Science centres and museums keep asking us for a talking host at their information desks: a realistic android upper body that sits behind the desk, looks at visitors, speaks and gestures.
We have nothing to offer them, so please design one.

1. Volume: 20 a year. Each customer may order a different face.
2. Size: a life-size adult, at most 1000 mm from seat to crown and 600 mm wide with the arms hanging. At most 30 kg, so that two people can lift it.
3. Face: human skin and hair to the eye. It smiles, frowns, raises its brows, blinks, looks about, and moves its mouth as it talks.
4. Body: the head turns 50° each way, nods and tilts. The trunk bows 35° and turns 40° each way.
5. Arms: two, with five-fingered hands, reaching at least 600 mm from the shoulder and rising to horizontal. Payload is 0.3 kg in each hand.
6. The trunk's works are covered. The arms may stay bare, because visitors like to see them move.
7. Stop: one latching button behind the body, which leaves the computer on. Trunk and arms must not fall when it is pressed or when the power fails.
8. Supply: 24 V, 480 W from outside, and a wired network.
9. Mounting: four M8 bolts in the seat, 200 mm across by 120 mm fore and aft.
10. Duty: eight hours a day indoors, with no regular greasing. A damaged forearm is changed on site with hand tools, without opening the trunk.
11. Cost: 20,000 euros each for parts and labour, and 15,000 euros in all for moulds and tools.
12. Shop: we mill, turn, weld, saw, fold sheet, print plastics and cast rubber. Suppliers offer foundry work, extrusion, plastic moulding, gear cutting, laser cutting, powder printing, plating and circuit assembly.

**Design reasoning**

**1. What the gestures weigh**

I budget 1.6 kg for an upper arm, 0.9 kg for a forearm, 0.2 kg for a hand and 1.6 kg for the head. These are estimates until the parts are weighed.

- **Shoulder, arm level, payload in the palm:** 9.81 × (1.6 × 0.15 + 0.9 × 0.375 + 0.2 × 0.58 + 0.3 × 0.575) = 8.5 N m.
- **Elbow:** 9.81 × (0.9 × 0.125 + 0.2 × 0.33 + 0.3 × 0.325) = 2.7 N m.
- **Waist, bowed 40° with both arms fully raised:**
  - trunk and head: 11.2 kg × 9.81 × 0.34 m × sin 40° = 24 N m
  - arms' weight at the shoulders: 13 N m
  - arms' own reach: 2 × 8.5 × sin 65° = 15 N m
  - total: about 52 N m, and 1 or 2 more for the waist's own moving parts

The waist is the hard joint, so I start there.

**2. A waist that bows without a tower of joints**

Three joints stacked one above another would use up the seated height. Pitch and roll therefore cross in one milled aluminium block, 150 mm above the seat. It has four steel trunnions in ball bearings, held between a lower and an upper fork. Yaw sits 125 mm higher, on a bolted crossed roller bearing.

A planetary gear motor gives 15 N m, too little alone. A strain-wave actuator would do it directly, but three of them weigh heavily on a 20,000 euro machine. I put an 18-tooth pinion on the motor and an 80-tooth sector on the joint, module 1.5. That gives 15 × 80/18 = 67 N m, which I rate at 60 after losses.

- **Tooth force:** 60 N m / 0.060 m = 1000 N. Pinion root stress is about 1000 / (9.53 × 1.5 × 0.31) = 226 MPa, and twice that at peak torque, so the teeth are hardened steel.
- **Yaw bearing:** 2 × 52 / 0.0415 = 2.5 kN, against 8.35 kN static.
- **Brakes:** matched to the motor's rated torque, they would hold only 67/54 = 1.24 times the load. I order them for 20 N m at the gearbox's shaft, which makes 20 × 80/18 = 89 N m at the joint.

**3. Shoulders inside 600 mm**

The shoulder centres are 420 mm apart. A pitch motor 105 mm long outside each shoulder would make the body at least 2 × (210 + 105) = 630 mm wide. So the pitch motors lie across the chest, and the abduction motors point backward from the yokes. Width is then about 530 mm over the looms at the elbows.

Each pitch hub runs in two 30 × 42 × 7 bearings. With the arm out sideways they carry about 10 N m on centres 7 mm apart, or 1.5 kN each against 2.9 kN. The abduction motor's peak of 26 N m, with the arm's weight 60 mm outside the bearings, would give about 4 kN, so the controller has to hold that joint below 17 N m.

**4. Arms that hold when the power goes**

| Joint | Needs, N m | Has, N m | Holds by |
|---|---|---|---|
| Shoulder pitch | 8.5 | 15 | spring brake, 20 N m |
| Abduction | 8.5 | 13 | spring brake, 15 N m |
| Upper-arm twist | 2.7 | 5 | gear friction only; needs a brake |
| Elbow | 2.7 | 6 | self-locking worm |
| Wrist flexion | 0.4 | 1.05 | gear friction |

A planetary motor across the elbow would stick out of the arm and need a brake. The worm unit's motor lies along the upper arm, and its two shaft ends drive both sides of the forearm's fork.

**5. One twist unit and one cross joint, used three times**

Forearm twist and neck yaw share a ring, two thin bearings and a bus servo. Wrists and neck share a bronze cross between fork and yoke, moved by two servos through cranks and pushrods.

With the body bowed 40° and the head dropped 20°, the head needs 1.6 × 9.81 × 0.103 = 1.6 N m. The wrist's 26 mm crank on the 20 mm lever would give only 1.4 × 20/26 = 1.1 N m. The neck gets 15 mm cranks, which give 1.87 N m, rated at 1.8.

**6. Fingers that ignore the wrist**

Five micro servos in each forearm pull the fingers by nylon lines, which keeps their weight out of the hand. The lines pass the wrist about 10 mm off its axis. Left bare, a 60° bend would shift them by 10 × 1.05 = 10.5 mm, over half of a finger's 17 mm stroke. Each line therefore runs in a coiled steel liner of fixed length, which lies in a bow before the wrist.

**7. A face that can be changed to order**

Fourteen micro servos wind lines to mesh patches moulded into the silicone skin. At 0.06 N m on an 11 mm spool each pulls 11 N, and 100° of turn draws 9.6 mm. Four more move eyes and lids, and a bus servo moves the jaw.

A single skin from crown to collar would be wrung by 60° of yaw. I part it under the jaw, where the face slides over a ball of 57 mm radius on the neck skin. A new face then leaves the neck mould alone. The price is a visible edge under the chin.

**8. Covering a trunk that bends**

Rigid shells over the waist would gape or collide in combined roll and yaw. Chest and pelvis get 3 mm shells, and 2.5 mm rubber covers bridge them. The back cover has four folds that pay out in a bow. The belly has only shallow folds, up to 4 mm, and has to stretch.

**9. Processes for twenty a year**

- **Shells, skull, palms, fingers:** PA12 sintered from powder. Injection tools for the chest alone would threaten the 15,000 euros, and thermoformed shells would need every screw boss glued in.
- **Frames:** mostly aluminium plate, laser-cut from seven stock thicknesses. Seats, threads, countersinks and pockets need a second set-up.
- **Yokes, blocks and crosses:** milled. **Hubs, spindles and trunnions:** turned.
- **Gears:** hobbed, teeth hardened.
- **Eyes, lids, teeth, light guides:** resin prints, for fine detail.
- **Skins and rubber covers:** the only pieces that need moulds, four in all for one face.
- **Bought:** 11 gear motors, 10 bus servos, 28 micro servos, bearings, computer, converters, camera, loudspeaker, fan, wig and gloves.

**10. Power and cables**

At rated current the eleven gear motors would draw 32 A, and the supply gives 20 A. Standby takes 3 A of that and the servos' converters up to (120 + 60) / 24 = 7.5 A before losses, so the controller has to hold the gear motors below 9.5 A. The stop button drops a relay that feeds all drives, while the computer is fed ahead of it. Leads across the waist and behind the shoulders lie in loops long enough for the ends of travel. Each arm's loom runs outside the arm and unplugs at the hand board.

**Order of assembly**

1. Build cross, forks, motors, deck and yaw bearing; screw them to the base plate.
2. Add bulkhead, socket panel, pelvis shells and hip brackets.
3. Mount chest floor and rear rib with its boards, then upper arms, neck and front rib.
4. Fit back shell, chest shells, rubber covers, neck skin and the chest module with camera, microphones and lights.
5. Build the head on its base; close the skull, then pull on skin and wig.
6. Join the finished forearms, each with four M4 screws.

**Check against the brief**

- **20 a year, faces to order:** possible, but each new face needs its own face mould and new skull prints. Whether the tool budget bears that is not costed.
- **Height:** met, 892 mm. **Width:** met, about 530 mm.
- **Mass:** met on the estimate of 24 kg; to be weighed.
- **Human look and expressions:** to be tested. With the eyes 30° down, the lids may open only 15° further.
- **Head turn:** met, 60°, with nod of 20° and tilt of 15°.
- **Bow and turn:** met in range, 40° and 45°. The waist has only about a tenth of its torque to spare in the deepest bow, and what the rubber covers take of it is to be tested. If they or the weighed masses use it up, the pitch motor must be stronger.
- **Reach:** met, 250 + 250 + 183 = 683 mm to the fingertips. **Arm rise:** met, 105° forward and 90° sideways.
- **Payload 0.3 kg:** met at shoulder, elbow and wrist by the table above; the fingers' grip on it is to be tested. Lying in four curled fingers, it needs 2.9 × 0.038 / 4 = 0.03 N m of each one's 0.06. The thumb presses with only 0.06 / 0.04 = 1.5 N, too little to pinch it by friction; that would take stronger thumb and finger servos, as a finger's tip presses with only 0.06 / 0.078 = 0.8 N.
- **Trunk covered:** met at chest and waist while upright, except at the arm holes, and missed at the pelvis. Behind each shoulder block the arm hole leaves a gap of about 20 mm for the cables, which needs a slit rubber screen. The pelvis has two leg openings of 128 mm, which the bulkhead behind them screens only in part. A flat cap on an opening's rim would be struck by palm and thumb when the bent elbow opens by about 24°, so a cap has to be worked out that lies deeper and still clears the hip bracket. The side seams between the two rubber covers aren't fastened and may gape as the waist moves, to be tested. Each needs a flap, which has to be laid so that the forearms keep their room as they swing inward. The belly stretches by an estimated 30% leaning fully back, and 64% with lean, roll and yaw at their ends. Its life is to be tested.
- **Stop:** button and live computer met, holding missed at the upper-arm twist. Elbows rely on worms ordered as self-locking, still to be proved under 2.7 N m. Waist and shoulders hold by their spring brakes, to be tested: these are ordered for 89/54 = 1.65 times the load at the waist, 20/8.5 = 2.4 times at shoulder pitch and 15/8.5 = 1.8 times at abduction. Upper-arm twist, forearm twist, wrists and neck rely on gear friction, also to be tested. If the upper-arm twist slips, a bent forearm drops, so its motor needs a spring brake too, for 1.5 × 2.7 × 17/44 = 1.6 N m. The motor already ends close under the shoulder yoke, so the upper arm must grow by the brake's length. That length, the new run of the arm's cables and what the longer arms take of the waist's spare torque have to be worked out. The brakes of shoulders and waist allow for it: 30 mm more would add at most 9.81 × 3.0 × 0.03 = 0.9 N m at each shoulder, and they would still hold over 1.5 times the load.
- **24 V, 480 W, wired network:** voltage and network met by the panel's sockets. The 480 W isn't shown: whether the gestures run on the less than 9.5 A left for the gear motors has to be worked out.
- **Seat bolts:** met. The four holes fit the pattern. A full-width foot of the bulkhead would cover 2.5 mm of the front two, so its lower corners are cut off, 32 mm wide and 60 mm high. That leaves 12 mm beside each bolt's middle for head, washer and spanner. The front bolts go in through the leg openings, the rear ones from above with the back cover off.
- **Eight hours a day without greasing:** not shown. Ball bearings are shielded and greased for life; wear of gears, joint crosses, ball links, lines and servos, heat and the grease life of the crossed roller bearing are to be tested.
- **Forearm change:** met, four screws and one plug.
- **Cost:** not costed; parts, labour and moulds have to be priced before release. Planetary motors with sectors, shared joints, laser-cut plate and only four moulds serve it.
- **Further trade-off:** each wrist axis has its full range only while the other is straight, and the controller limits the two together.

The model doesn't have these changes yet: it still lacks the arm-hole screens, the leg-opening caps, the side-seam flaps, and the upper-arm twist brake with the longer upper arm that makes room for it.

design.py (build123d, millimetres) builds the pieces and their assembly, and ends with product, the parts list, where each made piece names the folder of its shop programs. Its other words: bodies: what moves as one, the first standing still; joins: how the copies of a body hold; joints: a tree, each at 0 in the pose drawn; loops: pins that close a linkage; couples: gears, screws, belts and cables; cables: drawn only; order: each copy with the way it comes from, and how far; show: about six seconds of the product at work; stands: false if it is held, hung or bolted down; mounted: what a wall, door or bench holds; slings: cloth or cord fast to two bodies; bends: pressed aside as the other moves; yearly: how many are made in a year; spec: the ratings, loads, sizes and flows of such a product; drives: what moves each axis; tools: tool points with their payload. Part 1 of 4:

FILE: design.py
"""Seated android upper body: silicone head, three-axis neck and waist, two seven-axis arms with five-finger hands."""

import math
from bisect import bisect
from collections import defaultdict
from contextlib import contextmanager
from functools import cache

from build123d import *


# ------------------------------------------------------------------ skeleton
WAIST = Vector(0, 0, 150)  # the three waist axes cross here
NECK = Vector(0, -16, 650)  # and the three neck axes here
SHOULDER_X, SHOULDER_Z = 210, 496
UPPER_ARM, FOREARM = 250, 250
EYE = Vector(31.5, -107, 756)  # middle of the left eyeball
JAW = Vector(0, -20, 729)  # on the jaw's axis
POSE = {1: (-17, 16, 29, 100, 73, -2, -8), -1: (-16, 19, 29, 103, 68, -4, -2)}

LOW = (Align.CENTER, Align.CENTER, Align.MIN)
HIGH = (Align.CENTER, Align.CENTER, Align.MAX)
CUT = Mode.SUBTRACT


# ------------------------------------------------------------------ sculpted forms
# A row: height, half width, front, back, where it is widest, fullness of the front and of the back (2 is an ellipse).
TORSO = [(0, 152, -130, 96, -15, 4.4, 3.4), (30, 159, -134, 105, -15, 4.4, 3.4), (70, 161, -135, 108, -15, 4.4, 3.4), (110, 156, -127, 104, -12, 3.8, 3.2),
         (145, 148, -113, 96, -10, 3, 3), (190, 139, -109, 88, -8, 2.7, 2.9), (230, 133, -107, 84, -8, 2.6, 2.8), (275, 131, -107, 84, -6, 2.5, 2.8),
         (325, 137, -108, 90, -2, 2.4, 3), (385, 141, -106, 99, 0, 2.4, 3.2), (420, 152, -103, 102, 0, 2.3, 3.2), (450, 166, -99, 101, 0, 2.2, 3),
         (490, 175, -88, 96, 2, 2.1, 2.8), (520, 174, -75, 86, 4, 2.2, 2.6), (540, 163, -66, 75, 6, 2.1, 2.4), (556, 138, -62, 65, 6, 1.9, 2.2),
         (575, 102, -61, 55, 2, 1.8, 2.1), (596, 75, -63, 46, -6, 1.9, 2), (617, 60, -66, 41, -13, 2, 2), (634, 54.5, -69, 38.5, -16, 2, 2), (650, 54, -70, 38, -16, 2, 2)]
HEAD = [(644, 36, -78, 22, -25, 2, 2), (646, 41, -96, 28, -25, 1.8, 2), (650, 47, -108, 34, -25, 1.72, 2), (657, 53, -115, 39, -25, 1.75, 2), (668, 57, -118, 42, -25, 1.85, 2),
        (686, 60, -121, 44, -28, 2.05, 2), (705, 64, -121, 48, -30, 2.35, 2.1), (725, 67, -120, 55, -32, 2.6, 2.2), (745, 69, -120, 62, -32, 2.8, 2.2),
        (770, 70, -123, 68, -30, 2.9, 2.3), (795, 72, -122, 70, -26, 2.7, 2.3), (820, 70, -117, 65, -24, 2.6, 2.3), (840, 62, -106, 54, -24, 2.4, 2.2),
        (855, 48, -89, 37, -25, 2.2, 2.1), (865, 28, -63, 12, -26, 2, 2), (869, 6, -34, -18, -26, 2, 2)]
HAIR = [(700, 65, -123, 49, -30, 2.3, 2.1), (725, 69, -122, 58, -32, 2.6, 2.2), (745, 71, -122, 66, -32, 2.8, 2.2), (770, 73, -125, 74, -30, 2.9, 2.3),
        (795, 78, -125, 78, -26, 2.55, 2.3), (820, 80, -122, 75, -26, 2.4, 2.3), (840, 75, -124, 67, -30, 2.35, 2.2), (858, 64, -119, 53, -36, 2.3, 2.1),
        (872, 47, -109, 33, -44, 2.1, 2), (884, 27, -96, 2, -54, 2, 2), (892, 5, -72, -52, -62, 2, 2)]
# The face's relief: x, z, half width, half height, how far it stands out; each is mirrored.
BROW_AND_SOCKETS = [(30, 771, 24, 6.5, 3.5), (29, 757, 18, 9, -6.2), (32, 745, 11, 4.5, 1.6), (47, 735, 15, 13, 3.5), (47, 700, 13, 17, -3.5), (0, 659, 19, 9, 5), (0, 671, 19, 4.5, -2.5)]
NOSE = [(698, 9, 0), (704, 9.5, 4), (709, 11, 17), (715, 11.5, 23), (723, 11, 21.5), (740, 10, 14), (758, 9, 4.5), (768, 10, 2), (782, 11, 0)]  # z, half width, height
LIPS_AND_FOLDS = [(14, 711, 5, 6, 7.5), (0, 696, 22, 9, 3.5), (6, 689, 13, 3.5, 1.8), (0, 681, 17, 4.6, 5.5), (0, 685.5, 24, 2, -2.2), (0, 697, 3, 5, -1.2), (27, 684, 4, 5, -2),
                  (22, 709, 3.5, 6, -1.8), (28, 699, 3.5, 7, -1.8), (30, 718, 9, 9, 2), (32, 742, 11, 2.5, -1), (5, 775, 3, 7, -0.6)]
SKIN, SHELL, RUBBER, SKULL = 2.8, 3, 2.5, 2  # walls
LAND = 1.5  # what is left of a wall where it is cut off at a slant
FACE_LEVELS = [644, 645, 646.5, 649, 652, 656, 660, 664, 668, 672, 675, *range(678, 696, 2), *range(697, 722, 3), *range(725, 782, 4), 787, 795, 805, 815, 825, 835, 843, 850, 856, 861, 865, 867.5, 869]
SKULL_LEVELS = [*range(660, 790, 8), 800, 812, 824, 835, 843, 850, 856, 861, 865, 867.5, 869]


def between(rows, z):
    """The row at height z, on curves that pass through the given rows and never overshoot them."""
    k = min(max(bisect([r[0] for r in rows], z) - 1, 0), len(rows) - 2)
    h = rows[k + 1][0] - rows[k][0]
    t = (z - rows[k][0]) / h

    def slope(j, i):
        p, q = ((rows[m + 1][i] - rows[m][i]) / (rows[m + 1][0] - rows[m][0]) for m in (max(j - 1, 0), min(j, len(rows) - 2)))
        return 2 * p * q / (p + q) if p * q > 0 else 0
    return [(1 + 2 * t) * (1 - t) ** 2 * rows[k][i] + t * (1 - t) ** 2 * h * slope(k, i) + t * t * (3 - 2 * t) * rows[k + 1][i] + t * t * (t - 1) * h * slope(k + 1, i)
            for i in range(1, len(rows[0]))]


def ramp(v, start, end):
    t = min(max((v - start) / (end - start), 0), 1)
    return t * t * (3 - 2 * t)


def swell(bumps, x, z):
    return sum(h * math.exp(-((x - m) / w) ** 2 - ((z - at) / t) ** 2) for bx, at, w, t, h in bumps for m in {bx, -bx})


def nose(x, z, narrower=0, lower=1):
    half, height = between(NOSE, z) if NOSE[0][0] < z < NOSE[-1][0] else (9, 0)
    return lower * height * math.exp(-abs(x / (half - narrower)) ** 2.3)


def bone(x, z):
    return swell(BROW_AND_SOCKETS, x, z)


def face(x, z):
    return bone(x, z) + nose(x, z) + swell(LIPS_AND_FOLDS, x, z)


def face_inside(x, z):
    return bone(x, z) + nose(x, z, 1.5, 0.8)


def chest(x, z):
    """Breast muscles over their crease, the groove between them, ribs, collar bones and the sinews of the throat."""
    x = abs(x)
    crease = 376 + 62 * ramp(x, 75, 165)
    breast = 8 * ramp(z, crease - 10, crease + 16) * (1 - ramp(z, 420, 510)) * (0.55 + 0.45 * ramp(x, 0, 45)) * (1 - ramp(x, 105, 160))
    collar = 4 * math.exp(-((z - 549 - 0.06 * x) / 8) ** 2) * ramp(x, 5, 28) * (1 - ramp(x, 70, 130))
    sinew = 3 * math.exp(-((x - 14 - 0.36 * (z - 560)) / 9) ** 2) * ramp(z, 552, 570) * (1 - ramp(z, 600, 630))
    return breast + collar + sinew + swell([(42, 352, 30, 16, 3), (0, 611, 10, 10, 3)], x, z)


def belly(x, z):
    """The rubber's slack folds."""
    folds = sum(h * math.exp(-((z - at - lean * x) / 11) ** 2 - ((x - mid) / 70) ** 2) for mid, at, lean, h in ((-25, 272, -0.15, -4), (15, 243, 0.3, 3), (25, 218, 0.35, -4), (-30, 188, -0.2, 2.5)))
    return chest(x, z) + folds * ramp(z, 165, 185) * (1 - ramp(z, 290, 310))


def surface(rows, z, turn, out=0.0, relief=None):
    """The point at height z and at that turn from the front, moved out square to the form, and then forward by the relief."""
    def plain(z, turn):
        half, front, back, mid, *full = between(rows, z)
        s, c = math.sin(turn), math.cos(turn)
        n = full[c < 0]
        r = (abs(s) ** n + abs(c) ** n) ** (-1 / n)
        return Vector(half * r * s, mid - r * c * (mid - front if c > 0 else back - mid), z)
    p = plain(z, turn)
    if out:
        p += (plain(z, turn + 0.01) - plain(z, turn - 0.01)).cross(plain(z + 0.2, turn) - plain(z - 0.2, turn)).normalized() * out
    return p - Vector(0, relief(p.X, p.Z) * ramp(math.cos(turn), 0, 0.4), 0) if relief else p


def spot(rows, x, z, out=0.0, relief=None, back=False):
    """A place on a form's front or back, with z square to it."""
    low, high = 0, math.pi / 2
    for _ in range(20):
        mid = (low + high) / 2
        turn = math.copysign(math.pi - mid if back else mid, x)
        low, high = (mid, high) if abs(surface(rows, z, turn).X) < abs(x) else (low, mid)
    at = lambda dz, dt: surface(rows, z + dz, turn + dt, out, relief)
    along = at(0, 0.03) - at(0, -0.03)
    return Location(Plane(at(0, 0), along, along.cross(at(3, 0) - at(-3, 0))))


def ring(points):
    return Wire(Edge.make_spline(points, periodic=True, parameters=list(range(len(points) + 1))))


def skinned(sections):
    """A loft through many closed sections, the first and last of them flat. Rails down the back and the front keep it from bulging."""
    count = len(sections[0])
    profiles = [Edge.make_spline([*s, s[0]], parameters=steps(0, 1, count)) for s in sections]
    rails = [Edge.make_spline([s[k] for s in sections], parameters=steps(0, 1, len(sections) - 1)) for k in (0, count // 2, 0)]
    side = Face.make_gordon_surface(profiles, rails)
    ends = [Face(Wire(e)) for e in side.edges() if (e @ 0 - e @ 1).length < 1e-3]
    return Solid(Shell([side, *ends]))


def form(rows, levels, out=0.0, relief=None, count=40, crowd=0.0, rough=None):
    """A smooth solid through sections at these levels. crowd gathers a section's points in front; rough(z, turn) adds to out."""
    turns = [t - crowd * math.sin(t) for t in (math.pi * (2 * k / count - 1) for k in range(count))]
    sections = [[surface(rows, z, t, out + (rough(z, t) if rough else 0), relief) for t in turns] for z in levels]
    for k in (0, -1):  # flat ends
        z = sum(p.Z for p in sections[k]) / count
        sections[k] = [Vector(p.X, p.Y, z) for p in sections[k]]
    return skinned(sections)


def landed(room, *ends):
    """A shell's room that stops short of each plane which cuts the shell off, and goes on as the opening there: the edge keeps a land."""
    with BuildPart() as way:
        add(room)
        for end in ends:
            split(bisect_by=end.offset(-LAND), keep=Keep.BOTTOM)
        for end in ends:
            extrude(section(room, end, mode=Mode.PRIVATE), 2 * LAND, both=True)
    return way.part


def steps(low, high, count):
    return [low + (high - low) * k / count for k in range(count + 1)]


def prism(plane, points, start, end, smooth=False):
    """An outline on that plane, drawn out from start to end."""
    with BuildPart() as solid:
        with BuildSketch(plane.offset(start)):
            with BuildLine():
                if smooth:  # a curve through all points but the last two
                    Spline(*points[:-2])
                    Polyline(*points[-3:], points[0])
                else:
                    Polyline(*points, close=True)
            make_face()
        extrude(amount=end - start)
    return solid.part


def both(half):
    """A symmetric line from its half, which starts on the middle."""
    return [(-x, z) for x, z in half[:0:-1]] + list(half)


def rod(a, b, d):
    a, b = Vector(a), Vector(b)
    return Solid.make_cylinder(d / 2, (b - a).length, Plane(a, z_dir=b - a))


def post(place, d, low, high):
    return place * Solid.make_cylinder(d / 2, high - low, Plane.XY.offset(low))


def block(x0, x1, y0, y1, z0, z1):
    return Solid.make_box(abs(x1 - x0), abs(y1 - y0), abs(z1 - z0), Plane((min(x0, x1), min(y0, y1), min(z0, z1))))


def ball(centre, r, pole=(0, 0, 1), seam=(0, 1, 0)):
    return Solid.make_sphere(r, Plane(centre, seam, pole))


def eye_at(side):
    return Vector(side * EYE.X, EYE.Y, EYE.Z)


# ------------------------------------------------------------------ skin and hair
NECK_BALL = 57
NECK_TOP = NECK.Z + 41
LID_ROOM, LID_SKIN = 14.2, 15.6  # radii of the skin's eyelids
EYE_SLIT = (-13, 14, 5.5, -5)  # inner and outer corner, upper and lower edge
MOUTH_W, MOUTH_Z = 49, 685.5
EAR = [(-2, 14), (4, 25), (15, 30), (27, 25), (33, 11), (30, -4), (22, -16), (15, -26), (6, -29), (-1, -22), (-4, -5)]
EAR_PLACE = Plane((64, -42, 744), (0.66, 0.75, 0.05), (0.75, -0.66, 0))
HAIR_SIDE = [(-140, 690), (-140, 831), (-116, 825), (-92, 830), (-78, 827), (-73, 806), (-64, 786), (-60, 752), (-48, 750), (-45, 770), (-32, 779), (-14, 776), (-4, 756), (6, 728), (26, 708), (90, 703), (90, 690)]
BROW = [(13, 765.5, 1.8), (21, 767.5, 3.2), (29, 770.5, 3.2), (38, 772, 3), (46, 771, 2.4), (54, 766, 1)]  # x, z, half height
BIB_EDGE = [(0, 531), (36, 530), (52, 533), (74, 529), (92, 532), (112, 528), (136, 529), (150, 535), (185, 540)]


def pillow(outline, layers, plane):
    """An outline, shrunk about its middle layer by layer: (height, share)."""
    mid = sum((Vector(p) for p in outline), Vector()) / len(outline)
    return Solid.make_loft([plane * ring([mid + (Vector(p) - mid) * share + Vector(0, 0, z) for p in outline]) for z, share in layers])


@cache
def face_outside():
    """Head, ears and eyelids, less the openings: what the mould's halves close on."""
    with BuildPart() as ear:
        add(pillow(EAR, [(-6, 0.6), (-4, 0.86), (-1, 0.98), (1.5, 1), (3.3, 0.96), (4.2, 0.88)], EAR_PLACE))
        add(pillow([(x + 1, z + 4) for x, z in EAR], [(0.6, 0.5), (1.6, 0.63), (3.2, 0.7), (6, 0.74)], EAR_PLACE), mode=CUT)
        add(ball(EAR_PLACE.from_local_coords((13, -3, 5.5)), 7.5), mode=CUT)
    with BuildPart() as head:
        add(form(HEAD, FACE_LEVELS, 0, face, 72, 0.68))
        add([ear.part, mirror(ear.part, Plane.YZ, mode=Mode.PRIVATE), *(ball(eye_at(s), LID_SKIN) for s in (1, -1))])
        inner, outer, upper, lower = EYE_SLIT
        with BuildSketch(Plane.XZ.offset(100)):
            for s in (1, -1):
                x, z = s * EYE.X, EYE.Z
                with BuildLine():
                    ThreePointArc((x + s * inner, z - 1), (x, z + upper), (x + s * outer, z))
                    ThreePointArc((x + s * inner, z - 1), (x, z + lower), (x + s * outer, z))
                make_face()
            with Locations((0, MOUTH_Z)):
                SlotOverall(MOUTH_W, 1.4)
        extrude(amount=50, mode=CUT)
        add([rod((s * 7.5, -130, 703), (s * 7, -131, 711), 6) for s in (1, -1)], mode=CUT)  # nostrils
        add(prism(Plane.YZ, [(-66, 630), (-66, 656), (-30, 671), (60, 679), (60, 630)], -80, 80), mode=CUT)  # the edge under the jaw
    return head.part


@cache
def face_room():
    with BuildPart() as room:
        add(form(HEAD, [644, 646, 649, 653, *range(658, 786, 5), *SKULL_LEVELS[-11:]], -SKIN, face_inside, 48, 0.6))
        add([ball(NECK, NECK_BALL + 0.6), *(ball(eye_at(s), LID_ROOM) for s in (1, -1))])
    return room.part


def anchor_at(x, z):
    return spot(HEAD, x, z, ANCHOR_DEEP - SKIN, face_inside)


def on_anchors(shape):
    return [anchor_at(s * x, z) * shape for _, _, (x, z) in SKIN_POINTS.values() for s in (1, -1)]


def face_core():
    """The room, and a pin under each anchor that carries it in the mould and keeps its loop free."""
    return face_room() + on_anchors(rod((0, 0, -2), (0, 0, 0), ANCHOR_PIN))


def make_face_skin():
    inside, anchors = face_core(), on_anchors(make_skin_anchor())
    with BuildPart() as skin:
        add(face_outside())
        add([inside, *anchors], mode=CUT)
    return skin.part


def tufts(z, turn):
    return ramp(z, 815, 865) * (1 - ramp(z, 876, 894)) * (2.2 * math.sin(14 * turn + 2 * math.sin(z / 9)) + 2 * math.sin(9 * turn) * math.sin(0.4 * z + 2 * turn))


def make_wig():
    with BuildPart() as wig:
        add(form(HAIR, [*range(700, 820, 15), *range(820, 893, 3)], 0, None, 66, 0, tufts))
        add(form(HEAD, [690, *range(700, 790, 15), *SKULL_LEVELS[-11:]], 0.05), mode=CUT)
        add(prism(Plane.YZ, HAIR_SIDE, -100, 100), mode=CUT)
    return wig.part


def make_brow(side):
    with BuildPart() as brow:
        add(Solid.make_loft([brow_section(side * x, z, half) for x, z, half in BROW]))
    return brow.part


def brow_section(x, z, half):
    depth = lambda h: spot(HEAD, x, h, 0, face).position.Y
    return ring([Vector(x, depth(z + half * math.cos(t)) - 0.6 - 0.7 * math.sin(t), z + half * math.cos(t)) for t in steps(0, 2 * math.pi, 8)[:-1]])


def neck_form(out):
    """Shoulders and neck, which end in the ball."""
    radius = NECK_BALL - SKIN + out
    turns = [t - 0.3 * math.sin(t) for t in steps(-math.pi, math.pi, 48)[:-1]]
    sections = [[surface(TORSO, z, t, out + 0.05, chest) for t in turns] for z in (505, 514, 523, 531, 538, 545, 552, 559, 567, 576, 586, 597, 608, 619, 630)]
    sections[0] = [Vector(p.X, p.Y, 504 + out) for p in sections[0]]
    for rise in (-10, 0, 10, 20, 30, 40, 50, 60):
        r, z = radius * math.cos(math.radians(rise)), radius * math.sin(math.radians(rise))
        sections.append([NECK + Vector(r * math.sin(t), -r * math.cos(t), z) for t in turns])
    return skinned(sections)


# ------------------------------------------------------------------ body shells and rubber covers
SEAM = 0.4  # half the gap between two shells
CHEST_LOW, CHEST_HIGH, CHEST_SIDE, PELVIS_HIGH = 312, 578, 162, 172
NECK_WAY, THROAT_W = 100, 62  # the neck's opening, and its notch down to the module; the bib covers both
RIB_Y, RIB_T = 30, 4.76  # the chest frame's two plates
BASE_T = 4.76
MODULE = Location((0, -106, 498), (78, 0, 0))  # middle of the module's rim; z looks out and a little up
MODULE_D = 100
CHEST_SCREWS = [(100, 490), (29, 440)]  # x, z
BACK_SCREWS = [(100, 490), (60, 340)]
WELL_D, WELL_BORE, WELL_FLOOR = 13, 8.5, 4
LEG_X, LEG_Z, LEG_D = 85, 72, 128
LEG_MOUTH = Plane((LEG_X, -133, LEG_Z), z_dir=(0.26, -1, 0.16))
COVER_SEAM, COVER_DEEP = 1, 150  # half the gap between the two covers, and how far their outlines reach from it
COVER_DRAFT = 4  # their upper and lower edges close in from the seam by this angle, on which the mould shuts
BELLY_TOP = [(0, 351), (22, 349), (48, 343), (76, 329), (100, 338), (120, 352), (170, 349)]  # x, z at the seam
BELLY_BOTTOM = [(0, 116), (22, 120), (50, 133), (85, 141), (125, 144), (170, 152)]
BACK_COVER_TOP, BACK_COVER_BOTTOM = [(0, 346), (170, 346)], [(0, 144), (170, 144)]
BACK_FOLDS, FOLD_H, FOLD_SPAN, FOLD_FADE = 4, 16, (174, 314), (110, 136)  # they pay out when the body bows; from and to in z, and in degrees from the front
UPPER_STUDS = [(11, 330), (40, 327), (97, 322), (131, 335)]  # washered screws: x, z
LOWER_STUDS = [(15, 143), (103, 159)]
BACK_UPPER_STUDS, BACK_LOWER_STUDS = [(95, 326)], [(95, 161)]
BIB_STUDS, BIB_BACK_STUDS = [(39, 541), (73, 549)], [(112, 563)]
STUD_PILOT, STUD_BOSS = 3.8, 11
PELVIS_FEET, FOOT_T = [(125, -30), (80, 75)], 7.5  # x, y and thickness
VENTS, VENT_Y, VENT_PITCH = [(-45, 455), (45, 455)], 88, 20  # loudspeaker and fan on posts in the back shell: x, z
PANEL_Y, PANEL_W, PANEL_H = 96, 130, 70  # the socket panel in the pelvis


def studs(places, back=False, sides=(1, -1), out=0.0):
    return [spot(TORSO, s * x, z, out, chest, back) for s in sides for x, z in places]


def add_stud_bosses(places):
    add([post(p, STUD_BOSS, -12, -1) for p in places])
    add([post(p, STUD_PILOT, -13, 2) for p in places], mode=CUT)


@cache
def chest_outside():
    return form(TORSO, [*range(CHEST_LOW, 530, 9), *range(536, CHEST_HIGH + 1, 7)], 0, chest, 48, 0.3)


@cache
def chest_wall():
    room = form(TORSO, [CHEST_LOW - 4, *range(CHEST_LOW + 9, 530, 9), *range(536, 594, 7)], -SHELL, chest, 48, 0.3)
    with BuildPart() as wall:
        add(chest_outside())
        add(landed(room, Plane.YZ.offset(CHEST_SIDE), Plane.ZY.offset(CHEST_SIDE), Plane.XY.offset(CHEST_HIGH)), mode=CUT)
        add([block(s * CHEST_SIDE, s * 200, -150, 150, 300, 600) for s in (1, -1)], mode=CUT)  # the arm holes
        add([block(s * 146, s * 200, -RIB_Y - 1, RIB_Y + 1, SHOULDER_Z - 47, SHOULDER_Z + 33) for s in (1, -1)], mode=CUT)
        add([rod((0, NECK.Y, 520), (0, NECK.Y, 600), NECK_WAY), block(-THROAT_W / 2, THROAT_W / 2, -100, NECK.Y, 520, 600)], mode=CUT)
    return wall.part


def add_wells(places, back):
    """Tubes that sink the shell's screws down to the rib."""
    way = 1 if back else -1
    for x, z in places:
        top = spot(TORSO, x, z, 0, chest, back).position.Y
        with BuildPart(mode=Mode.PRIVATE) as well:
            add(rod((x, way * (RIB_Y + RIB_T), z), (x, top + way * 8, z), WELL_D))
            add(chest_middle(), mode=Mode.INTERSECT)
        add(well.part)
        add([rod((x, way * (RIB_Y + RIB_T + WELL_FLOOR), z), (x, way * 130, z), WELL_BORE), rod((x, 0, z), (x, way * 130, z), 4.5)], mode=CUT)


@cache
def chest_middle():
    return form(TORSO, range(325, 520, 12), -SHELL / 2, chest, 32, 0.3)


@cache
def make_chest_half():
    with BuildPart() as half:
        add(chest_wall())
        add(block(SEAM, 200, -150, -SEAM, 300, 600), mode=Mode.INTERSECT)
        add_wells(CHEST_SCREWS, False)
        add_stud_bosses(studs(UPPER_STUDS + BIB_STUDS, sides=(1,)))
        add(post(MODULE, MODULE_D + 1, -45, 5), mode=CUT)
    return half.part


def make_back_shell():
    with BuildPart() as back:
        add(chest_wall())
        add(block(-200, 200, SEAM, 150, 300, 600), mode=Mode.INTERSECT)
        add_wells([(s * x, z) for x, z in BACK_SCREWS for s in (1, -1)], True)
        add_stud_bosses(studs(BACK_UPPER_STUDS + BIB_BACK_STUDS, True))
        with BuildSketch(Plane.XZ.offset(-80)):  # slots for sound and air
            with Locations(*VENTS):
                with GridLocations(0, 7, 1, 5):
                    SlotOverall(40, 4)
        extrude(amount=-40, mode=CUT)
        for x, z in [(cx + x, cz + z) for cx, cz in VENTS for x, z in corners(VENT_PITCH, VENT_PITCH)]:
            top = spot(TORSO, x, z, -SHELL / 2, None, True).position.Y
            add(rod((x, VENT_Y, z), (x, top, z), 7))
            add(rod((x, VENT_Y, z), (x, top - 1, z), PILOT), mode=CUT)
    return back.part


@cache
def make_pelvis_half():
    with BuildPart() as rim:
        add(rod((LEG_X, -72, LEG_Z), (LEG_X, -170, LEG_Z), LEG_D + 2 * SHELL))
        split(bisect_by=LEG_MOUTH, keep=Keep.BOTTOM)
    with BuildPart() as half:
        add(form(TORSO, steps(0, PELVIS_HIGH, 12)))
        add(form(TORSO, steps(-4, PELVIS_HIGH + 4, 12), -SHELL), mode=CUT)
        add(block(SEAM, 200, -200, 200, -5, 200), mode=Mode.INTERSECT)
        add(rod((LEG_X, -70, LEG_Z), (LEG_X, -170, LEG_Z), LEG_D + SHELL), mode=CUT)
        add(rim.part)
        add(rod((LEG_X, -69, LEG_Z), (LEG_X, -170, LEG_Z), LEG_D), mode=CUT)
        add(block(0, 12, -150, -100, -5, 96), mode=CUT)  # for the keel
        add(prism(Plane.XZ, [(0, 152), (46, 152), (66, 175), (0, 175)], 90, 130), mode=CUT)  # for the roll motor, when the body bows and leans
        add(block(0, PANEL_W / 2 + 0.5, 85, 120, -5, BASE_T + PANEL_H + 0.5), mode=CUT)
        for x, y in PELVIS_FEET:
            with BuildPart(mode=Mode.PRIVATE) as foot:
                add(block(x - 8, x + 8, y - 8, 130, BASE_T, BASE_T + FOOT_T) if y > 0 else block(x - 8, 180, y - 8, y + 8, BASE_T, BASE_T + FOOT_T))
                add(form(TORSO, (0, 8, 16, 24), -SHELL / 2), mode=Mode.INTERSECT)
                add(rod((x, y, 0), (x, y, 20), 4.5), mode=CUT)
            add(foot.part)
        add_stud_bosses(studs(LOWER_STUDS, sides=(1,)) + studs(BACK_LOWER_STUDS, True, (1,)))
    return half.part


def fold(z, turn):
    low, high = FOLD_SPAN
    return (low < z < high) * FOLD_H * math.sin(math.pi * BACK_FOLDS * (z - low) / (high - low)) ** 2 * ramp(abs(math.degrees(turn)), *FOLD_FADE)


def fold_outside(z, turn):
    """The wall keeps its thickness on a fold's flanks."""
    return fold(z, turn) + RUBBER * (math.hypot(1, fold(z + 0.5, turn) - fold(z - 0.5, turn)) - 1)


@cache
def cover_forms(back):
    """The rubber's outside and inside."""
    if back:
        low, high = FOLD_SPAN
        pitch = (high - low) / BACK_FOLDS
        levels = steps(low - pitch, high + pitch, 8 * (BACK_FOLDS + 2))
        return form(TORSO, levels, RUBBER + 0.05, None, 48, -0.3, fold_outside), form(TORSO, [levels[0] - pitch / 8, *levels, levels[-1] + pitch / 8], 0.05, None, 48, -0.3, fold)
    return form(TORSO, steps(112, 364, 31), RUBBER + 0.05, belly, 48, 0.4), form(TORSO, steps(108, 368, 31), 0.05, belly, 48, 0.4)


def cover_outline(back):
    """The room that a cover takes."""
    upper, lower = (BACK_COVER_TOP, BACK_COVER_BOTTOM) if back else (BELLY_TOP, BELLY_BOTTOM)
    with BuildPart() as room:
        for depth in (0, COVER_DEEP):
            lean = depth * math.tan(math.radians(COVER_DRAFT))
            with BuildSketch(Plane.XZ.offset((COVER_SEAM + depth) * (-1 if back else 1))):
                with BuildLine():
                    top, bottom = Spline(*[(x, z - lean) for x, z in both(upper)]), Spline(*[(x, z + lean) for x, z in both(lower)])
                    Line(top @ 0, bottom @ 0)
                    Line(top @ 1, bottom @ 1)
                make_face()
        loft(ruled=True)
    return room.part


def cover_holes(back):
    return [post(p, 5.5, -4, 8) for p in studs(BACK_UPPER_STUDS + BACK_LOWER_STUDS if back else UPPER_STUDS + LOWER_STUDS, back)]


def make_cover(back=False):
    with BuildPart() as cover:
        add(cover_forms(back)[0])
        add(cover_outline(back), mode=Mode.INTERSECT)
        add(cover_forms(back)[1], mode=CUT)
        add(cover_holes(back), mode=CUT)
    return cover.part


@cache
def neck_outside():
    with BuildPart() as neck:
        add(neck_form(SKIN))
        add(prism(Plane.XZ, [*both(BIB_EDGE), (185, 480), (-185, 480)], -150, 150), mode=CUT)
        add([block(s * (CHEST_SIDE - 2), s * 200, -150, 150, 500, 600) for s in (1, -1)] + [block(-80, 80, -100, 80, NECK_TOP, 720)], mode=CUT)
        add([post(MODULE, MODULE_D + 1, -45, 5), *(post(p, 5.5, -4, 8) for p in studs(BIB_STUDS) + studs(BIB_BACK_STUDS, True))], mode=CUT)
    return neck.part


def make_neck_skin():
    with BuildPart() as skin:
        add(neck_outside())
        add(neck_form(0), mode=CUT)
    return skin.part


# ------------------------------------------------------------------ holes, teeth and outlines
PITCH = {2: 0.4, 2.5: 0.45, 3: 0.5, 4: 0.7, 5: 0.8}
CLEAR = {2: 2.4, 2.5: 2.9, 3: 3.4, 4: 4.5, 5: 5.5, 8: 9}
COUNTERBORE = {2.5: (5, 2.7), 3: (6, 3.2), 4: (7.5, 4.2), 5: (9.5, 5.2)}  # across, deep
LEAD_IN, SMALL_PILOT, PILOT = 0.4, 1.7, 2.3  # the pilots are for tapping screws of 2.2 and 2.9
THIN, SHEET, PLATE, THICK, SLAB = 1.9, 3.04, 4.76, 6.35, 9.53  # stock thicknesses


def at(origin, z=(0, 0, 1), x=None):
    """A place whose z points out of the face there."""
    z = Vector(z)
    return Location(Plane(origin, x or ((0, 1, 0) if abs(z.normalized().X) > 0.9 else (1, 0, 0)), z))


def around(diameter, count, start=0.0):
    return [(diameter / 2 * math.cos(a), diameter / 2 * math.sin(a)) for a in (math.radians(start + 360 * k / count) for k in range(count))]


def corners(x, y):
    return [(sx * x, sy * y) for sx in (1, -1) for sy in (1, -1)]


def on(points, z=0.0, way=1):
    return [at((x, y, z), (0, 0, way)) for x, y in points]


def drill(places, d, depth=200.0):
    add([post(p, d, -depth, 0) for p in places], mode=CUT)


def tap(places, d, depth=None):
    """Tapped right through, or so deep with the core hole two pitches deeper."""
    drill(places, d, depth or 200)
    if depth:
        drill(places, d - PITCH[d], depth + 2 * PITCH[d])


def counterbore(places, d):
    drill(places, CLEAR[d])
    drill(places, *COUNTERBORE[d])


def countersink(places, d):
    drill(places, CLEAR[d])
    add([p * Solid.make_cone(1.12 * d, d / 2, 0.62 * d, Plane((0, 0, 0), z_dir=(0, 0, -1))) for p in places], mode=CUT)


def seat(place, d, depth=200.0):
    """A bore that fits, with its lead-in."""
    drill([place], d, depth)
    add(place * Solid.make_cone(d / 2 + LEAD_IN, d / 2, LEAD_IN, Plane((0, 0, 0), z_dir=(0, 0, -1))), mode=CUT)


def keyway(shaft, key):
    """DIN 6885, toward +x."""
    add(block(0, shaft / 2 + 0.45 * key, -key / 2, key / 2, -100, 100), mode=CUT)


def turned(profile):
    """Revolves an outline of (diameter, z) about z."""
    with BuildSketch(Plane.XZ) as section:
        Polygon(*[(d / 2, z) for d, z in profile], align=None)
    revolve(section.sketch, Axis.Z)


def outline(*points):
    """A polygon of (x, y) or (x, y, corner radius)."""
    with BuildSketch(mode=Mode.PRIVATE) as shape:
        Polygon(*[p[:2] for p in points], align=None)
        for x, y, r in (p for p in points if len(p) > 2):
            fillet(shape.vertices().sort_by_distance((x, y, 0))[0], r)
    return shape.sketch if shape.sketch.faces()[0].normal_at().Z > 0 else Sketch([-shape.sketch.faces()[0]])


def lobe(r, x, y, end):
    """Two circles and what lies between their tangents: radius r at the origin, radius end at x, y."""
    a, b = math.atan2(y, x), math.acos((r - end) / math.hypot(x, y))
    rim = lambda cx, cy, radius, turn: (cx + radius * math.cos(turn), cy + radius * math.sin(turn))
    with BuildSketch(mode=Mode.PRIVATE) as shape:
        with BuildLine():
            ThreePointArc(rim(0, 0, r, a + b), rim(0, 0, -r, a), rim(0, 0, r, a - b))
            Line(rim(0, 0, r, a - b), rim(x, y, end, a - b))
            ThreePointArc(rim(x, y, end, a - b), rim(x, y, end, a), rim(x, y, end, a + b))
            Line(rim(x, y, end, a + b), rim(0, 0, r, a + b))
        make_face()
    return shape.sketch


def arm(r, *foot):
    """A round end of radius r at the origin, whose tangents run to a foot: the right half of its outline, going down."""
    x, y = foot[0][:2]
    a = math.atan2(y, x) + math.acos(r / math.hypot(x, y))
    tip = (r * math.cos(a), r * math.sin(a))
    with BuildSketch(mode=Mode.PRIVATE) as shape:
        Circle(r)
        add(outline((0, 0), tip, *foot, *[(-p[0], *p[1:]) for p in foot[::-1]], (-tip[0], tip[1])))
    return shape.sketch


BACKLASH = 0.07  # of the module, on each gear


def teeth(module, count):
    """Involute teeth of 20 degrees, one of them on +x."""
    pitch = module * count / 2
    base, tip, root = pitch * math.cos(math.radians(20)), pitch + module, pitch - 1.25 * module
    involute = lambda r: math.tan(a := math.acos(min(base / r, 1))) - a
    half = lambda r: (math.pi / 2 - BACKLASH) / count + involute(pitch) - involute(r)
    point = lambda r, a: (r * math.cos(a), r * math.sin(a))
    low, edges = max(base, root), []
    for k in range(count):
        a, b = 2 * math.pi * k / count, 2 * math.pi * (k + 1) / count
        for s in (-1, 1):
            edges.append(Edge.make_three_point_arc(*[point(r, a + s * half(r)) for r in (low, (low + tip) / 2, tip)]))
            if low > root:
                edges.append(Edge.make_line(point(root, a + s * half(low)), point(low, a + s * half(low))))
        edges += [Edge.make_three_point_arc(point(tip, a - half(tip)), point(tip, a), point(tip, a + half(tip))),
                  Edge.make_three_point_arc(point(root, a + half(low)), point(root, (a + b) / 2), point(root, b - half(low)))]
    shape = Face(Wire(edges))
    return shape if shape.normal_at().Z > 0 else -shape


# ------------------------------------------------------------------ standard parts
CAP_HEAD = {2: 3.8, 2.5: 4.5, 3: 5.5, 4: 7, 5: 8.5}
KEY_SIZE = {2: 1.5, 2.5: 1.5, 3: 2, 4: 2.5, 5: 3}
BEARINGS = {"6001": (12, 28, 8), "6803": (17, 26, 5), "6806": (30, 42, 7), "6810": (50, 65, 7)}
WASHER_D, WASHER_T = 15, 1  # ISO 7093, M5
THICK_WASHER_T = 1.6  # DIN 7349, M4
CIRCLIP_GROOVE, CIRCLIP_T, CIRCLIP_B, CIRCLIP_LUG, CIRCLIP_LUG_W, CIRCLIP_GAP = 28.6, 1.5, 3.5, 5, 4, 4.2  # DIN 471, 30
STANDOFF = 6
PIN_TIGHT, PIN_FREE = 1.92, 2.3  # printed holes for a 2 mm grooved pin: where its ridges of 2.15 bite, and where it turns


@cache
def make_screw(kind, d, length):
    with BuildPart() as screw:
        shank = [(0, -length), (0.76 * d, -length), (d, 0.12 * d - length)]
        if kind == "cap":
            top = d
            turned([*shank, (d, 0), (CAP_HEAD[d], 0), (CAP_HEAD[d], 0.9 * d), (CAP_HEAD[d] - 0.2 * d, d), (0, d)])
        elif kind == "button":
            top = 0.55 * d
            turned([*shank, (d, 0), (1.9 * d, 0), (1.9 * d, 0.08 * d), (1.55 * d, 0.33 * d), (0.85 * d, top), (0, top)])
        elif kind == "countersunk":
            top = 0
            turned([*shank, (d, -0.62 * d), (2.24 * d, 0), (0, 0)])
        elif kind == "set":
            top = 0
            turned([*shank, (d, 0), (0, 0)])
        else:
            top = 0.83 * d
            turned([(0, -length), (0.2 * d, -length), (d, 0.8 * d - length), (d, 0), (1.9 * d, 0), (1.9 * d, 0.45 * d), (1.28 * d, top), (0, top)])
        with BuildSketch(Plane.XY.offset(top)):
            if kind == "tapping":
                Rectangle(0.9 * d, 0.22 * d)
                Rectangle(0.22 * d, 0.9 * d)
            else:
                RegularPolygon({"cap": 0.8 * d, "set": 0.5 * d}.get(kind, KEY_SIZE[d]) / 2, 6, major_radius=False)
        extrude(amount=-0.4 * d, mode=CUT)
    return screw.part


@cache
def make_tube(outside, inside, length):
    """Washers and spacers."""
    with BuildPart() as tube:
        Cylinder(outside / 2, length, align=LOW)
        Hole(inside / 2)
    return tube.part


@cache
def make_pin(d, length):
    with BuildPart() as pin:
        Cylinder(d / 2, length, align=LOW)
        chamfer(pin.edges().filter_by(GeomType.CIRCLE), d / 10)
    return pin.part


@cache
def make_threaded_rod(length):
    with BuildPart() as stud:
        Cylinder(1.5, length, align=HIGH)
    return stud.part


@cache
def make_bearing_ring(size, outer):
    d, big, b = BEARINGS[size]
    land, shield = d + 0.32 * (big - d), big - 0.3 * (big - d)
    with BuildPart() as race:
        turned([(land + 0.2, 0.3), (shield, 0.3), (shield, 0), (big, 0), (big, b), (shield, b), (shield, b - 0.3), (land + 0.2, b - 0.3)] if outer else [(d, 0), (land, 0), (land, b), (d, b)])
    return race.part


def make_circlip():
    inner, across = CIRCLIP_GROOVE / 2, (CIRCLIP_GAP + CIRCLIP_LUG_W) / 2
    with BuildPart() as clip:
        with BuildSketch() as flat:
            with Locations((0, 0.2 * CIRCLIP_B)):
                Circle(inner + 0.8 * CIRCLIP_B)
            with Locations((-across, -0.6 * inner), (across, -0.6 * inner)):
                Rectangle(CIRCLIP_LUG_W, inner + CIRCLIP_LUG, align=(Align.CENTER, Align.MAX))
            Circle(inner + CIRCLIP_LUG, mode=Mode.INTERSECT)
            Circle(inner, mode=CUT)
            Rectangle(CIRCLIP_GAP, inner + 2 * CIRCLIP_LUG, align=(Align.CENTER, Align.MAX), mode=CUT)
            fillet(flat.vertices(), 0.15 * CIRCLIP_B)
            down = math.sqrt((inner + CIRCLIP_LUG - 2) ** 2 - across ** 2)
            with Locations((-across, -down), (across, -down)):
                Circle(1, mode=CUT)
        extrude(amount=CIRCLIP_T)
    return clip.part


# ------------------------------------------------------------------ bought drives
# Planetary gear motors: case, length, gearbox length, pilot, bolt circle, thread, screws, shaft, its length, key.
GEAR_MOTORS = {52: (52, 105, 52, 32, 40, 5, 4, 12, 30, 4), 42: (42, 100, 48, 22, 35, 3, 4, 10, 25, 3), 28: (28, 66, 32, 16, 22, 3, 2, 6, 19, 0)}
PILOT_H = 2
WORM_HALF, WORM_FRONT, WORM_BACK, WORM_TOP, WORM_MOTOR = 18, 19, 25, 38, (31, 54, 9)  # the motor: across, long, behind the shaft
WORM_HOLES, WORM_SHAFT, WORM_KEY, WORM_REACH = [(-12, 31), (18, 31)], 8, 2, 33
SERVO_W, SERVO_L, SERVO_H, SERVO_NOSE = 28.5, 46.5, 34, 11.25  # bus servo: its face is z = 0, its long end at -y
HORN_D, HORN_H, HORN_CIRCLE = 20.5, 2.5, 16
SERVO_FACE_HOLES = [(11, 8), (-11, -32), (-11, 8), (11, -32)]
SERVO_SIDE_HOLES = [(0, -6), (-24, -28), (-24, -6), (0, -28)]  # y, z
MICRO_L, MICRO_W, MICRO_EARS, MICRO_EAR_T, MICRO_NOSE = 22.8, 12.2, 32.3, 2.5, 6.1  # micro servo: its ears lie on z = 0, its long end at -x
MICRO_MID, MICRO_HOLES = MICRO_NOSE - MICRO_L / 2, [(8.6, 0), (-19.2, 0)]
MICRO_UP, MICRO_DOWN, MICRO_COLLAR, MICRO_TOP = 6.8, 15.9, 10.8, 15
SPOOL_D, SPOOL_Z, ARM_R, ARM_T = 11, 13.2, 18, 2.5
LINE_OFF = SPOOL_D / 2 + 0.4  # a finger's two lines leave their spool this far from its axis


def motor_holes(size):
    return around(GEAR_MOTORS[size][4], GEAR_MOTORS[size][6], 90)


def make_gear_motor(size):
    d, length, box, pilot, _, thread, _, shaft, _, _ = GEAR_MOTORS[size]
    with BuildPart() as case:
        turned([(0, -length), (d - 4, -length), (d - 2, 1 - length), (d - 2, 16 - length), (d - 3, 16 - length), (d - 3, 17 - length), (d - 1, 17 - length), (d - 1, -box), (d, -box),
                (d, -0.5), (d - 1, 0), (pilot - 0.04, 0), (pilot - 0.04, PILOT_H), (shaft + 0.1, PILOT_H), (shaft + 0.1, -5.9), (shaft + 4.1, -5.9), (shaft + 4.1, -10), (0, -10)])
        drill(on(motor_holes(size)), thread, 2 * thread + 2)
    return case.part


def make_gear_motor_shaft(size):
    *_, shaft, length, key = GEAR_MOTORS[size]
    with BuildPart() as output:
        turned([(0, -9.9), (shaft + 4, -9.9), (shaft + 4, -6), (shaft - 0.02, -6), (shaft - 0.02, length - 0.5), (shaft - 1, length), (0, length)])
        if key:
            add(block(0, shaft / 2 + 0.37 * key, 0.01 - key / 2, key / 2 - 0.01, 7, length - 2))
        else:
            add(block(shaft / 2 - 0.5, shaft, -5, 5, 4, length), mode=CUT)
        if size == 42:
            drill(on([(0, 0)], length), 4, 10)
    return output.part


def make_worm_motor():
    d, length, behind = WORM_MOTOR
    with BuildPart() as case:
        with BuildSketch(Plane.YZ):
            add(outline((-WORM_FRONT, -WORM_FRONT, 17), (WORM_BACK, -WORM_FRONT, 17), (WORM_BACK, WORM_TOP, 3), (-WORM_FRONT, WORM_TOP, 5)))
        extrude(amount=WORM_HALF, both=True)
        with Locations((0, behind, WORM_TOP)):
            Cylinder(d / 2, length, align=LOW)
        fillet(case.edges().sort_by(Axis.Z)[-1], 2)
        drill([at((WORM_HALF, 0, 0), (1, 0, 0))], WORM_SHAFT + 0.1)
        drill([at((6.1, 0, 0), (1, 0, 0))], 28.4, 12.2)
        drill([at((s * WORM_HALF, y, z), (s, 0, 0)) for s in (1, -1) for y, z in WORM_HOLES], 4, 8)
    return case.part


def make_worm_shaft():
    with BuildPart() as output:
        Cylinder(WORM_SHAFT / 2 - 0.01, 2 * WORM_REACH)
        chamfer(output.edges().filter_by(GeomType.CIRCLE), 0.5)
        Cylinder(14, 12)  # the worm wheel
        add([block(0, WORM_SHAFT / 2 + 0.37 * WORM_KEY, 0.01 - WORM_KEY / 2, WORM_KEY / 2 - 0.01, s * (WORM_HALF + 2), s * (WORM_REACH - 1)) for s in (1, -1)])
    return output.part


def servo_holes():
    return on(SERVO_FACE_HOLES) + on(SERVO_FACE_HOLES, -SERVO_H, -1) + [at((s * SERVO_W / 2, y, z), (s, 0, 0)) for s in (1, -1) for y, z in SERVO_SIDE_HOLES]


def make_bus_servo():
    with BuildPart() as case:
        with BuildSketch():
            with Locations((0, SERVO_NOSE - SERVO_L / 2)):
                RectangleRounded(SERVO_W, SERVO_L, 3)
        extrude(amount=-SERVO_H)
        drill(on([(0, 0)]), 10.1, 6)
        drill(on([(0, 0)], -SERVO_H, -1), 8, 2)
        drill(servo_holes(), 2.5, 5)
    return case.part


def make_servo_horn():
    with BuildPart() as horn:
        turned([(0, -5.9), (10, -5.9), (10, 0.1), (HORN_D, 0.1), (HORN_D, HORN_H), (0, HORN_H)])
        drill(on(around(HORN_CIRCLE, 4, 45), HORN_H), 2)
    return horn.part


def make_micro_servo():
    with BuildPart() as case:
        with BuildSketch(Plane.XY.offset(-MICRO_DOWN)):
            with Locations((MICRO_MID, 0)):
                RectangleRounded(MICRO_L, MICRO_W, 0.6)
        extrude(amount=MICRO_DOWN + MICRO_UP)
        with BuildSketch():
            with Locations((MICRO_MID, 0)):
                Rectangle(MICRO_EARS, MICRO_W - 1.2)
        extrude(amount=MICRO_EAR_T)
        Cylinder(5.8, MICRO_COLLAR, align=LOW)
        with Locations((-6.6, 0)):
            Cylinder(2.8, MICRO_COLLAR, align=LOW)
        drill(on([(0, 0)], MICRO_COLLAR), 4.9, 4)
        drill(on(MICRO_HOLES, MICRO_EAR_T), 2.3)
    return case.part


def make_micro_spool():
    low, high = MICRO_COLLAR + 0.4, MICRO_TOP + 0.2
    with BuildPart() as spool:
        turned([(0, MICRO_COLLAR - 3.9), (4.8, MICRO_COLLAR - 3.9), (4.8, low), (SPOOL_D + 2.2, low), (SPOOL_D + 2.2, low + 1), (SPOOL_D, low + 1), (SPOOL_D, high - 1), (SPOOL_D + 2.2, high - 1),
                (SPOOL_D + 2.2, high), (3.6, high), (3, high + 1), (0, high + 1)])
    return spool.part


def make_micro_arm():
    with BuildPart() as horn:
        turned([(0, MICRO_COLLAR - 3.9), (4.8, MICRO_COLLAR - 3.9), (4.8, MICRO_COLLAR + 0.4), (7, MICRO_COLLAR + 0.4), (7, MICRO_TOP - 1), (0, MICRO_TOP - 1)])
        extrude(Plane.XY.offset(MICRO_TOP - ARM_T) * lobe(3.6, ARM_R, 0, 2.4), ARM_T)
        drill(on([(ARM_R, 0)], MICRO_TOP), SMALL_PILOT)
    return horn.part


SLEW_D, SLEW_BORE, SLEW_H, SLEW_TRACK, SLEW_INNER_CIRCLE, SLEW_OUTER_CIRCLE = 70, 20, 12, 41.5, 28, 57  # bolted crossed roller bearing


def make_slew_outer_ring():
    with BuildPart() as race:
        turned([(SLEW_TRACK + 1, 0), (SLEW_D, 0), (SLEW_D, SLEW_H), (SLEW_TRACK + 1, SLEW_H), (SLEW_TRACK + 1, 9), (SLEW_TRACK + 6, 6), (SLEW_TRACK + 1, 3)])
        counterbore(on(around(SLEW_OUTER_CIRCLE, 6), SLEW_H), 3)
    return race.part


def make_slew_inner_ring():
    with BuildPart() as race:
        turned([(SLEW_BORE, 0), (SLEW_TRACK - 1, 0), (SLEW_TRACK - 1, 2.1), (SLEW_TRACK + 5.9, 6), (SLEW_TRACK - 1, 9.9), (SLEW_TRACK - 1, SLEW_H), (SLEW_BORE, SLEW_H)])
        drill(on(around(SLEW_INNER_CIRCLE, 6), SLEW_H), 3)
    return race.part


BALL_D, BALL_HALF, LINK_REACH, LINK_THREAD = 8, 4.5, 17, 10  # ball link for M3


def make_link_ball():
    with BuildPart() as stud:
        Sphere(BALL_D / 2)
        Cylinder(2.1, 2 * BALL_HALF)
        Hole(1.55)
    return stud.part


def make_link_socket():
    with BuildPart() as socket:
        Cylinder(5.8, 2.4)
        add([rod((7.5, 0, 0), (LINK_REACH, 0, 0), 5.5), block(4.5, 8, -2, 2, -1.1, 1.1)])
        Sphere(BALL_D / 2 + 0.03, mode=CUT)
        add(rod((LINK_REACH - LINK_THREAD + 1, 0, 0), (LINK_REACH, 0, 0), 3), mode=CUT)
    return socket.part


BASE_HOLES = corners(100, 60)  # M8, to the seat
CROSS, TRUNNION_D, TRUNNION_IN = 40, 12, 12
WAIST_MODULE, SECTOR_TEETH, PINION_TEETH = 1.5, 80, 18
SECTOR_T, SECTOR_BORE = SLAB, 16.05
WAIST_CENTRES = WAIST_MODULE * (SECTOR_TEETH + PINION_TEETH) / 2
SECTOR_HOLES = [(14, 8), (14, -8), (5, 13.5), (5, -13.5)]
PINION_W, PINION_L, PINION_HUB = 11, 19, 22
CHEEK_IN, MOTOR_FACE = 32, 9.5  # from the cross's middle
ROLL_BACK = 20  # the cross is this much longer behind, so that the roll motor clears the pelvis when the body bows
CHEEK_WINDOW = 54  # for the motor
CHEEK_FOOT, MOTOR_FOOT = 30, 20  # half the pitch of their screws
LOW_FORK, HIGH_FORK = WAIST.Z - BASE_T, 105.5  # their lengths
DECK_Z = WAIST.Z + HIGH_FORK
SLEW_Z = DECK_Z + SLAB + SECTOR_T
FLOOR_Z = SLEW_Z + SLEW_H + 1
FLOOR_SCREWS = (-88, -45, 40, 96)
BULKHEAD_Y, BULKHEAD_H, BULKHEAD_FEET = -58, 128, (-70, 70)
BOLT_EDGE, BOLT_ROOM = 88, 60  # the bulkhead's lower corners are cut off from this x and up to this height, for the front seat bolts
HIP_X, HIP_W, HIP_T, HIP_R = 57.5, 50, 2.66, 3
HIP_LOW, HIP_KNEE, HIP_TOP, HIP_STEP, HIP_SPACER = 11, 84, 122, 15, 50  # the plate steps back above its knee
HIP_HOLES = [(17, 112), (-6, 112), (15, 24)]
HIP_CORNERS = [[(-25, 104), (-9, HIP_TOP), (-25, HIP_TOP)], [(-25, 40), (-25, HIP_LOW), (15, HIP_LOW)]]  # cut off to clear the leg opening
KEEL_W, KEEL_LOW, KEEL_HIGH, KEEL_NOSE, KEEL_STEP = 22, 48, 94, -134, 12
PANEL_FEET, PANEL_SKIN, STANDOFF_STUD = (-50, 50), 3, 8
PANEL_HOLES = {"Power socket": (-38, 38, 20), "Network socket": (-6, 38, 16), "Stop button": (34, 38, 22)}  # x, y, thread


def fork_feet(back=0):
    """Screws of a fork whose axis is x: its two cheeks and its motor plate."""
    feet = [*corners(CHEEK_IN + SLAB / 2, CHEEK_FOOT), *[(MOTOR_FACE + SLAB / 2, s * MOTOR_FOOT) for s in (1, -1)]]
    return [(x + back * (x > 0), y) for x, y in feet]


def frame_feet():
    return [(x, BULKHEAD_Y + SLAB / 2) for x in BULKHEAD_FEET] + [(x, PANEL_Y - SLAB / 2) for x in PANEL_FEET]


def make_base_plate():
    with BuildPart() as plate:
        with BuildSketch():
            add(outline(*(half := [(134, -68, 10), (134, 45, 20), (100, 80, 20), (PANEL_W / 2, 88), (PANEL_W / 2, PANEL_Y)]), *[(-x, *rest) for x, *rest in half[::-1]]))
            with Locations((80, 0), (-80, 0)):
                RectangleRounded(50, 70, 12, mode=CUT)
        extrude(amount=BASE_T)
        drill(on(BASE_HOLES, BASE_T), CLEAR[8])
        countersink(on(fork_feet() + frame_feet(), 0, -1), 5)
        tap(on([(s * x, y) for x, y in PELVIS_FEET for s in (1, -1)], BASE_T), 4)
    return plate.part


def make_bulkhead():
    """Drawn lying; y is up."""
    with BuildPart() as wall:
        with BuildSketch():
            top = BULKHEAD_H - BASE_T
            add(outline((-BOLT_EDGE, 0), (BOLT_EDGE, 0), (BOLT_EDGE, BOLT_ROOM), (120, BOLT_ROOM), (120, top, 30), (33, top), (33, top - 20, 4), (17, top - 20, 4), (17, top), (-120, top, 30),
                        (-120, BOLT_ROOM), (-BOLT_EDGE, BOLT_ROOM)))  # the notch lets the pitch sector pass
        extrude(amount=SLAB)
        tap(on([(s * (HIP_X + x), z - BASE_T) for s in (1, -1) for x, z in HIP_HOLES], SLAB), 4)
        drill(on([(0, z - BASE_T) for z in (KEEL_LOW + 10, KEEL_HIGH - 10)], SLAB), CLEAR[5])
        tap([at((x, 0, SLAB / 2), (0, -1, 0)) for x in BULKHEAD_FEET], 5, 10)
    return wall.part

def make_keel():
    """The bar between the legs; z points forward."""
    length, height = BULKHEAD_Y - KEEL_NOSE, KEEL_HIGH - KEEL_LOW
    with BuildPart() as keel:
        Box(KEEL_W, height, length, align=LOW)
        add(block(-20, 20, height / 2 - KEEL_STEP, height, length - 8, length), mode=CUT)
        tap(on([(0, s * (height / 2 - 10)) for s in (1, -1)], 0, -1), 5, 12)
    return keel.part


def make_hip_bracket(side):
    """A joggled plate; its outer face starts on z = 0, and y is up from the seat."""
    with BuildPart() as bracket:
        with BuildSketch(Plane.YZ):
            with BuildLine():
                FilletPolyline((HIP_LOW, -HIP_T / 2), (HIP_KNEE, -HIP_T / 2), (HIP_KNEE + HIP_STEP, -HIP_T / 2 - HIP_STEP), (HIP_TOP, -HIP_T / 2 - HIP_STEP), radius=HIP_R + HIP_T / 2)
            trace(line_width=HIP_T)
        extrude(amount=HIP_W / 2, both=True)
        add([prism(Plane.XY, [(side * x, y) for x, y in corner], -30, 1) for corner in HIP_CORNERS], mode=CUT)
        drill(on([(side * x, y) for x, y in HIP_HOLES], 1), CLEAR[4])
    return bracket.part


def make_socket_panel():
    with BuildPart() as panel:
        with BuildSketch():
            add(outline((-PANEL_W / 2, 0), (PANEL_W / 2, 0), (PANEL_W / 2, PANEL_H, 4), (-PANEL_W / 2, PANEL_H, 4)))
        extrude(amount=SLAB)
        with BuildSketch():
            with Locations((0, 39)):
                RectangleRounded(PANEL_W - 14, 48, 7)
        extrude(amount=SLAB - PANEL_SKIN, mode=CUT)
        for x, z, d in PANEL_HOLES.values():
            drill(on([(x, z)], SLAB), d + 0.3)
        tap([at((x, 0, SLAB / 2), (0, -1, 0)) for x in PANEL_FEET], 5, 10)
    return panel.part


def make_standoff(length):
    """Male and female, M4."""
    with BuildPart() as standoff:
        with BuildSketch():
            RegularPolygon(3.5, 6, major_radius=False)
        extrude(amount=length)
        Cylinder(2, STANDOFF_STUD, align=HIGH)
        drill(on([(0, 0)], length), 4, 10)
    return standoff.part


def make_panel_socket(d):
    """Flange on z = 0, nut behind the panel."""
    with BuildPart() as socket:
        turned([(0, -16), (d - 4, -16), (d - 4, -10), (d, -10), (d, 0), (d + 4, 0), (d + 4, 2), (d, 2), (d, 7), (d - 3, 7), (d - 3, -2), (0, -2)])
    return socket.part


def make_panel_nut(d):
    with BuildPart() as nut:
        with BuildSketch():
            RegularPolygon(d / 2 + 2.5, 6, major_radius=False)
            Circle(d / 2, mode=CUT)
        extrude(amount=3)
    return nut.part


def make_stop_button():
    d = PANEL_HOLES["Stop button"][2]
    with BuildPart() as button:
        turned([(0, -34), (d - 2, -34), (d - 2, -12), (d, -12), (d, 0), (29, 0), (29, 6), (18, 8), (18, 14), (38, 16), (38, 22), (26, 26), (0, 27)])
    return button.part


def make_waist_cross():
    half = CROSS / 2
    with BuildPart() as cross:
        with Locations((0, ROLL_BACK / 2)):
            Box(CROSS, CROSS + ROLL_BACK, CROSS)
        drill([at((half, 0, 0), (1, 0, 0)), at((0, half + ROLL_BACK, 0), (0, 1, 0))], TRUNNION_D)
        tap([at((half, y, -x), (1, 0, 0)) for x, y in SECTOR_HOLES] + [at((y, half + ROLL_BACK, x), (0, 1, 0)) for x, y in SECTOR_HOLES], 5, 9)
    return cross.part


def make_trunnion():
    """z = 0 is the cross's face."""
    d, collar, (_, _, width) = TRUNNION_D, CHEEK_IN - CROSS / 2, BEARINGS["6001"]
    with BuildPart() as pin:
        turned([(0, -TRUNNION_IN), (d - 1, -TRUNNION_IN), (d + 0.04, 0.5 - TRUNNION_IN), (d + 0.04, 0), (16, 0), (16, collar), (d, collar), (d, collar + width - 0.5), (d - 1, collar + width), (0, collar + width)])
    return pin.part


def sector_blank(yaw):
    """The outline that is cut before the teeth."""
    fan, hub = (56, SLEW_D / 2 + 1) if yaw else (49, CROSS / 2 - 0.5)
    tip = WAIST_MODULE * (SECTOR_TEETH / 2 + 1)
    x, y = tip * math.cos(math.radians(fan)), tip * math.sin(math.radians(fan))
    with BuildSketch(mode=Mode.PRIVATE) as blank:
        add(arm(hub, *[(hub, -4, 8)] * (not yaw), (y, -x), (y, -2 * tip)).rotate(Axis.Z, 90))
        Circle(tip, mode=Mode.INTERSECT)
    return blank.sketch


def make_sector(yaw=False, toothed=True):
    with BuildPart() as sector:
        with BuildSketch():
            add(sector_blank(yaw))
            if toothed:
                add(teeth(WAIST_MODULE, SECTOR_TEETH), mode=Mode.INTERSECT)
        extrude(amount=SECTOR_T)
        if yaw:
            drill(on([(0, 0)], SECTOR_T), SLEW_TRACK + 4)
            drill(on(around(SLEW_OUTER_CIRCLE, 6), SECTOR_T), CLEAR[3])
        else:
            seat(at((0, 0, SECTOR_T)), SECTOR_BORE)
            counterbore(on(SECTOR_HOLES, SECTOR_T), 5)
    return sector.part


def make_waist_pinion():
    shaft, key = GEAR_MOTORS[52][7], GEAR_MOTORS[52][9]
    with BuildPart() as pinion:
        extrude(teeth(WAIST_MODULE, PINION_TEETH), PINION_W)
        Cylinder(PINION_HUB / 2, PINION_L, align=LOW)
        Hole(shaft / 2)
        keyway(shaft, key)
        tap([at((-PINION_HUB / 2, 0, PINION_L - 4), (-1, 0, 0))], 4, 8)
    return pinion.part
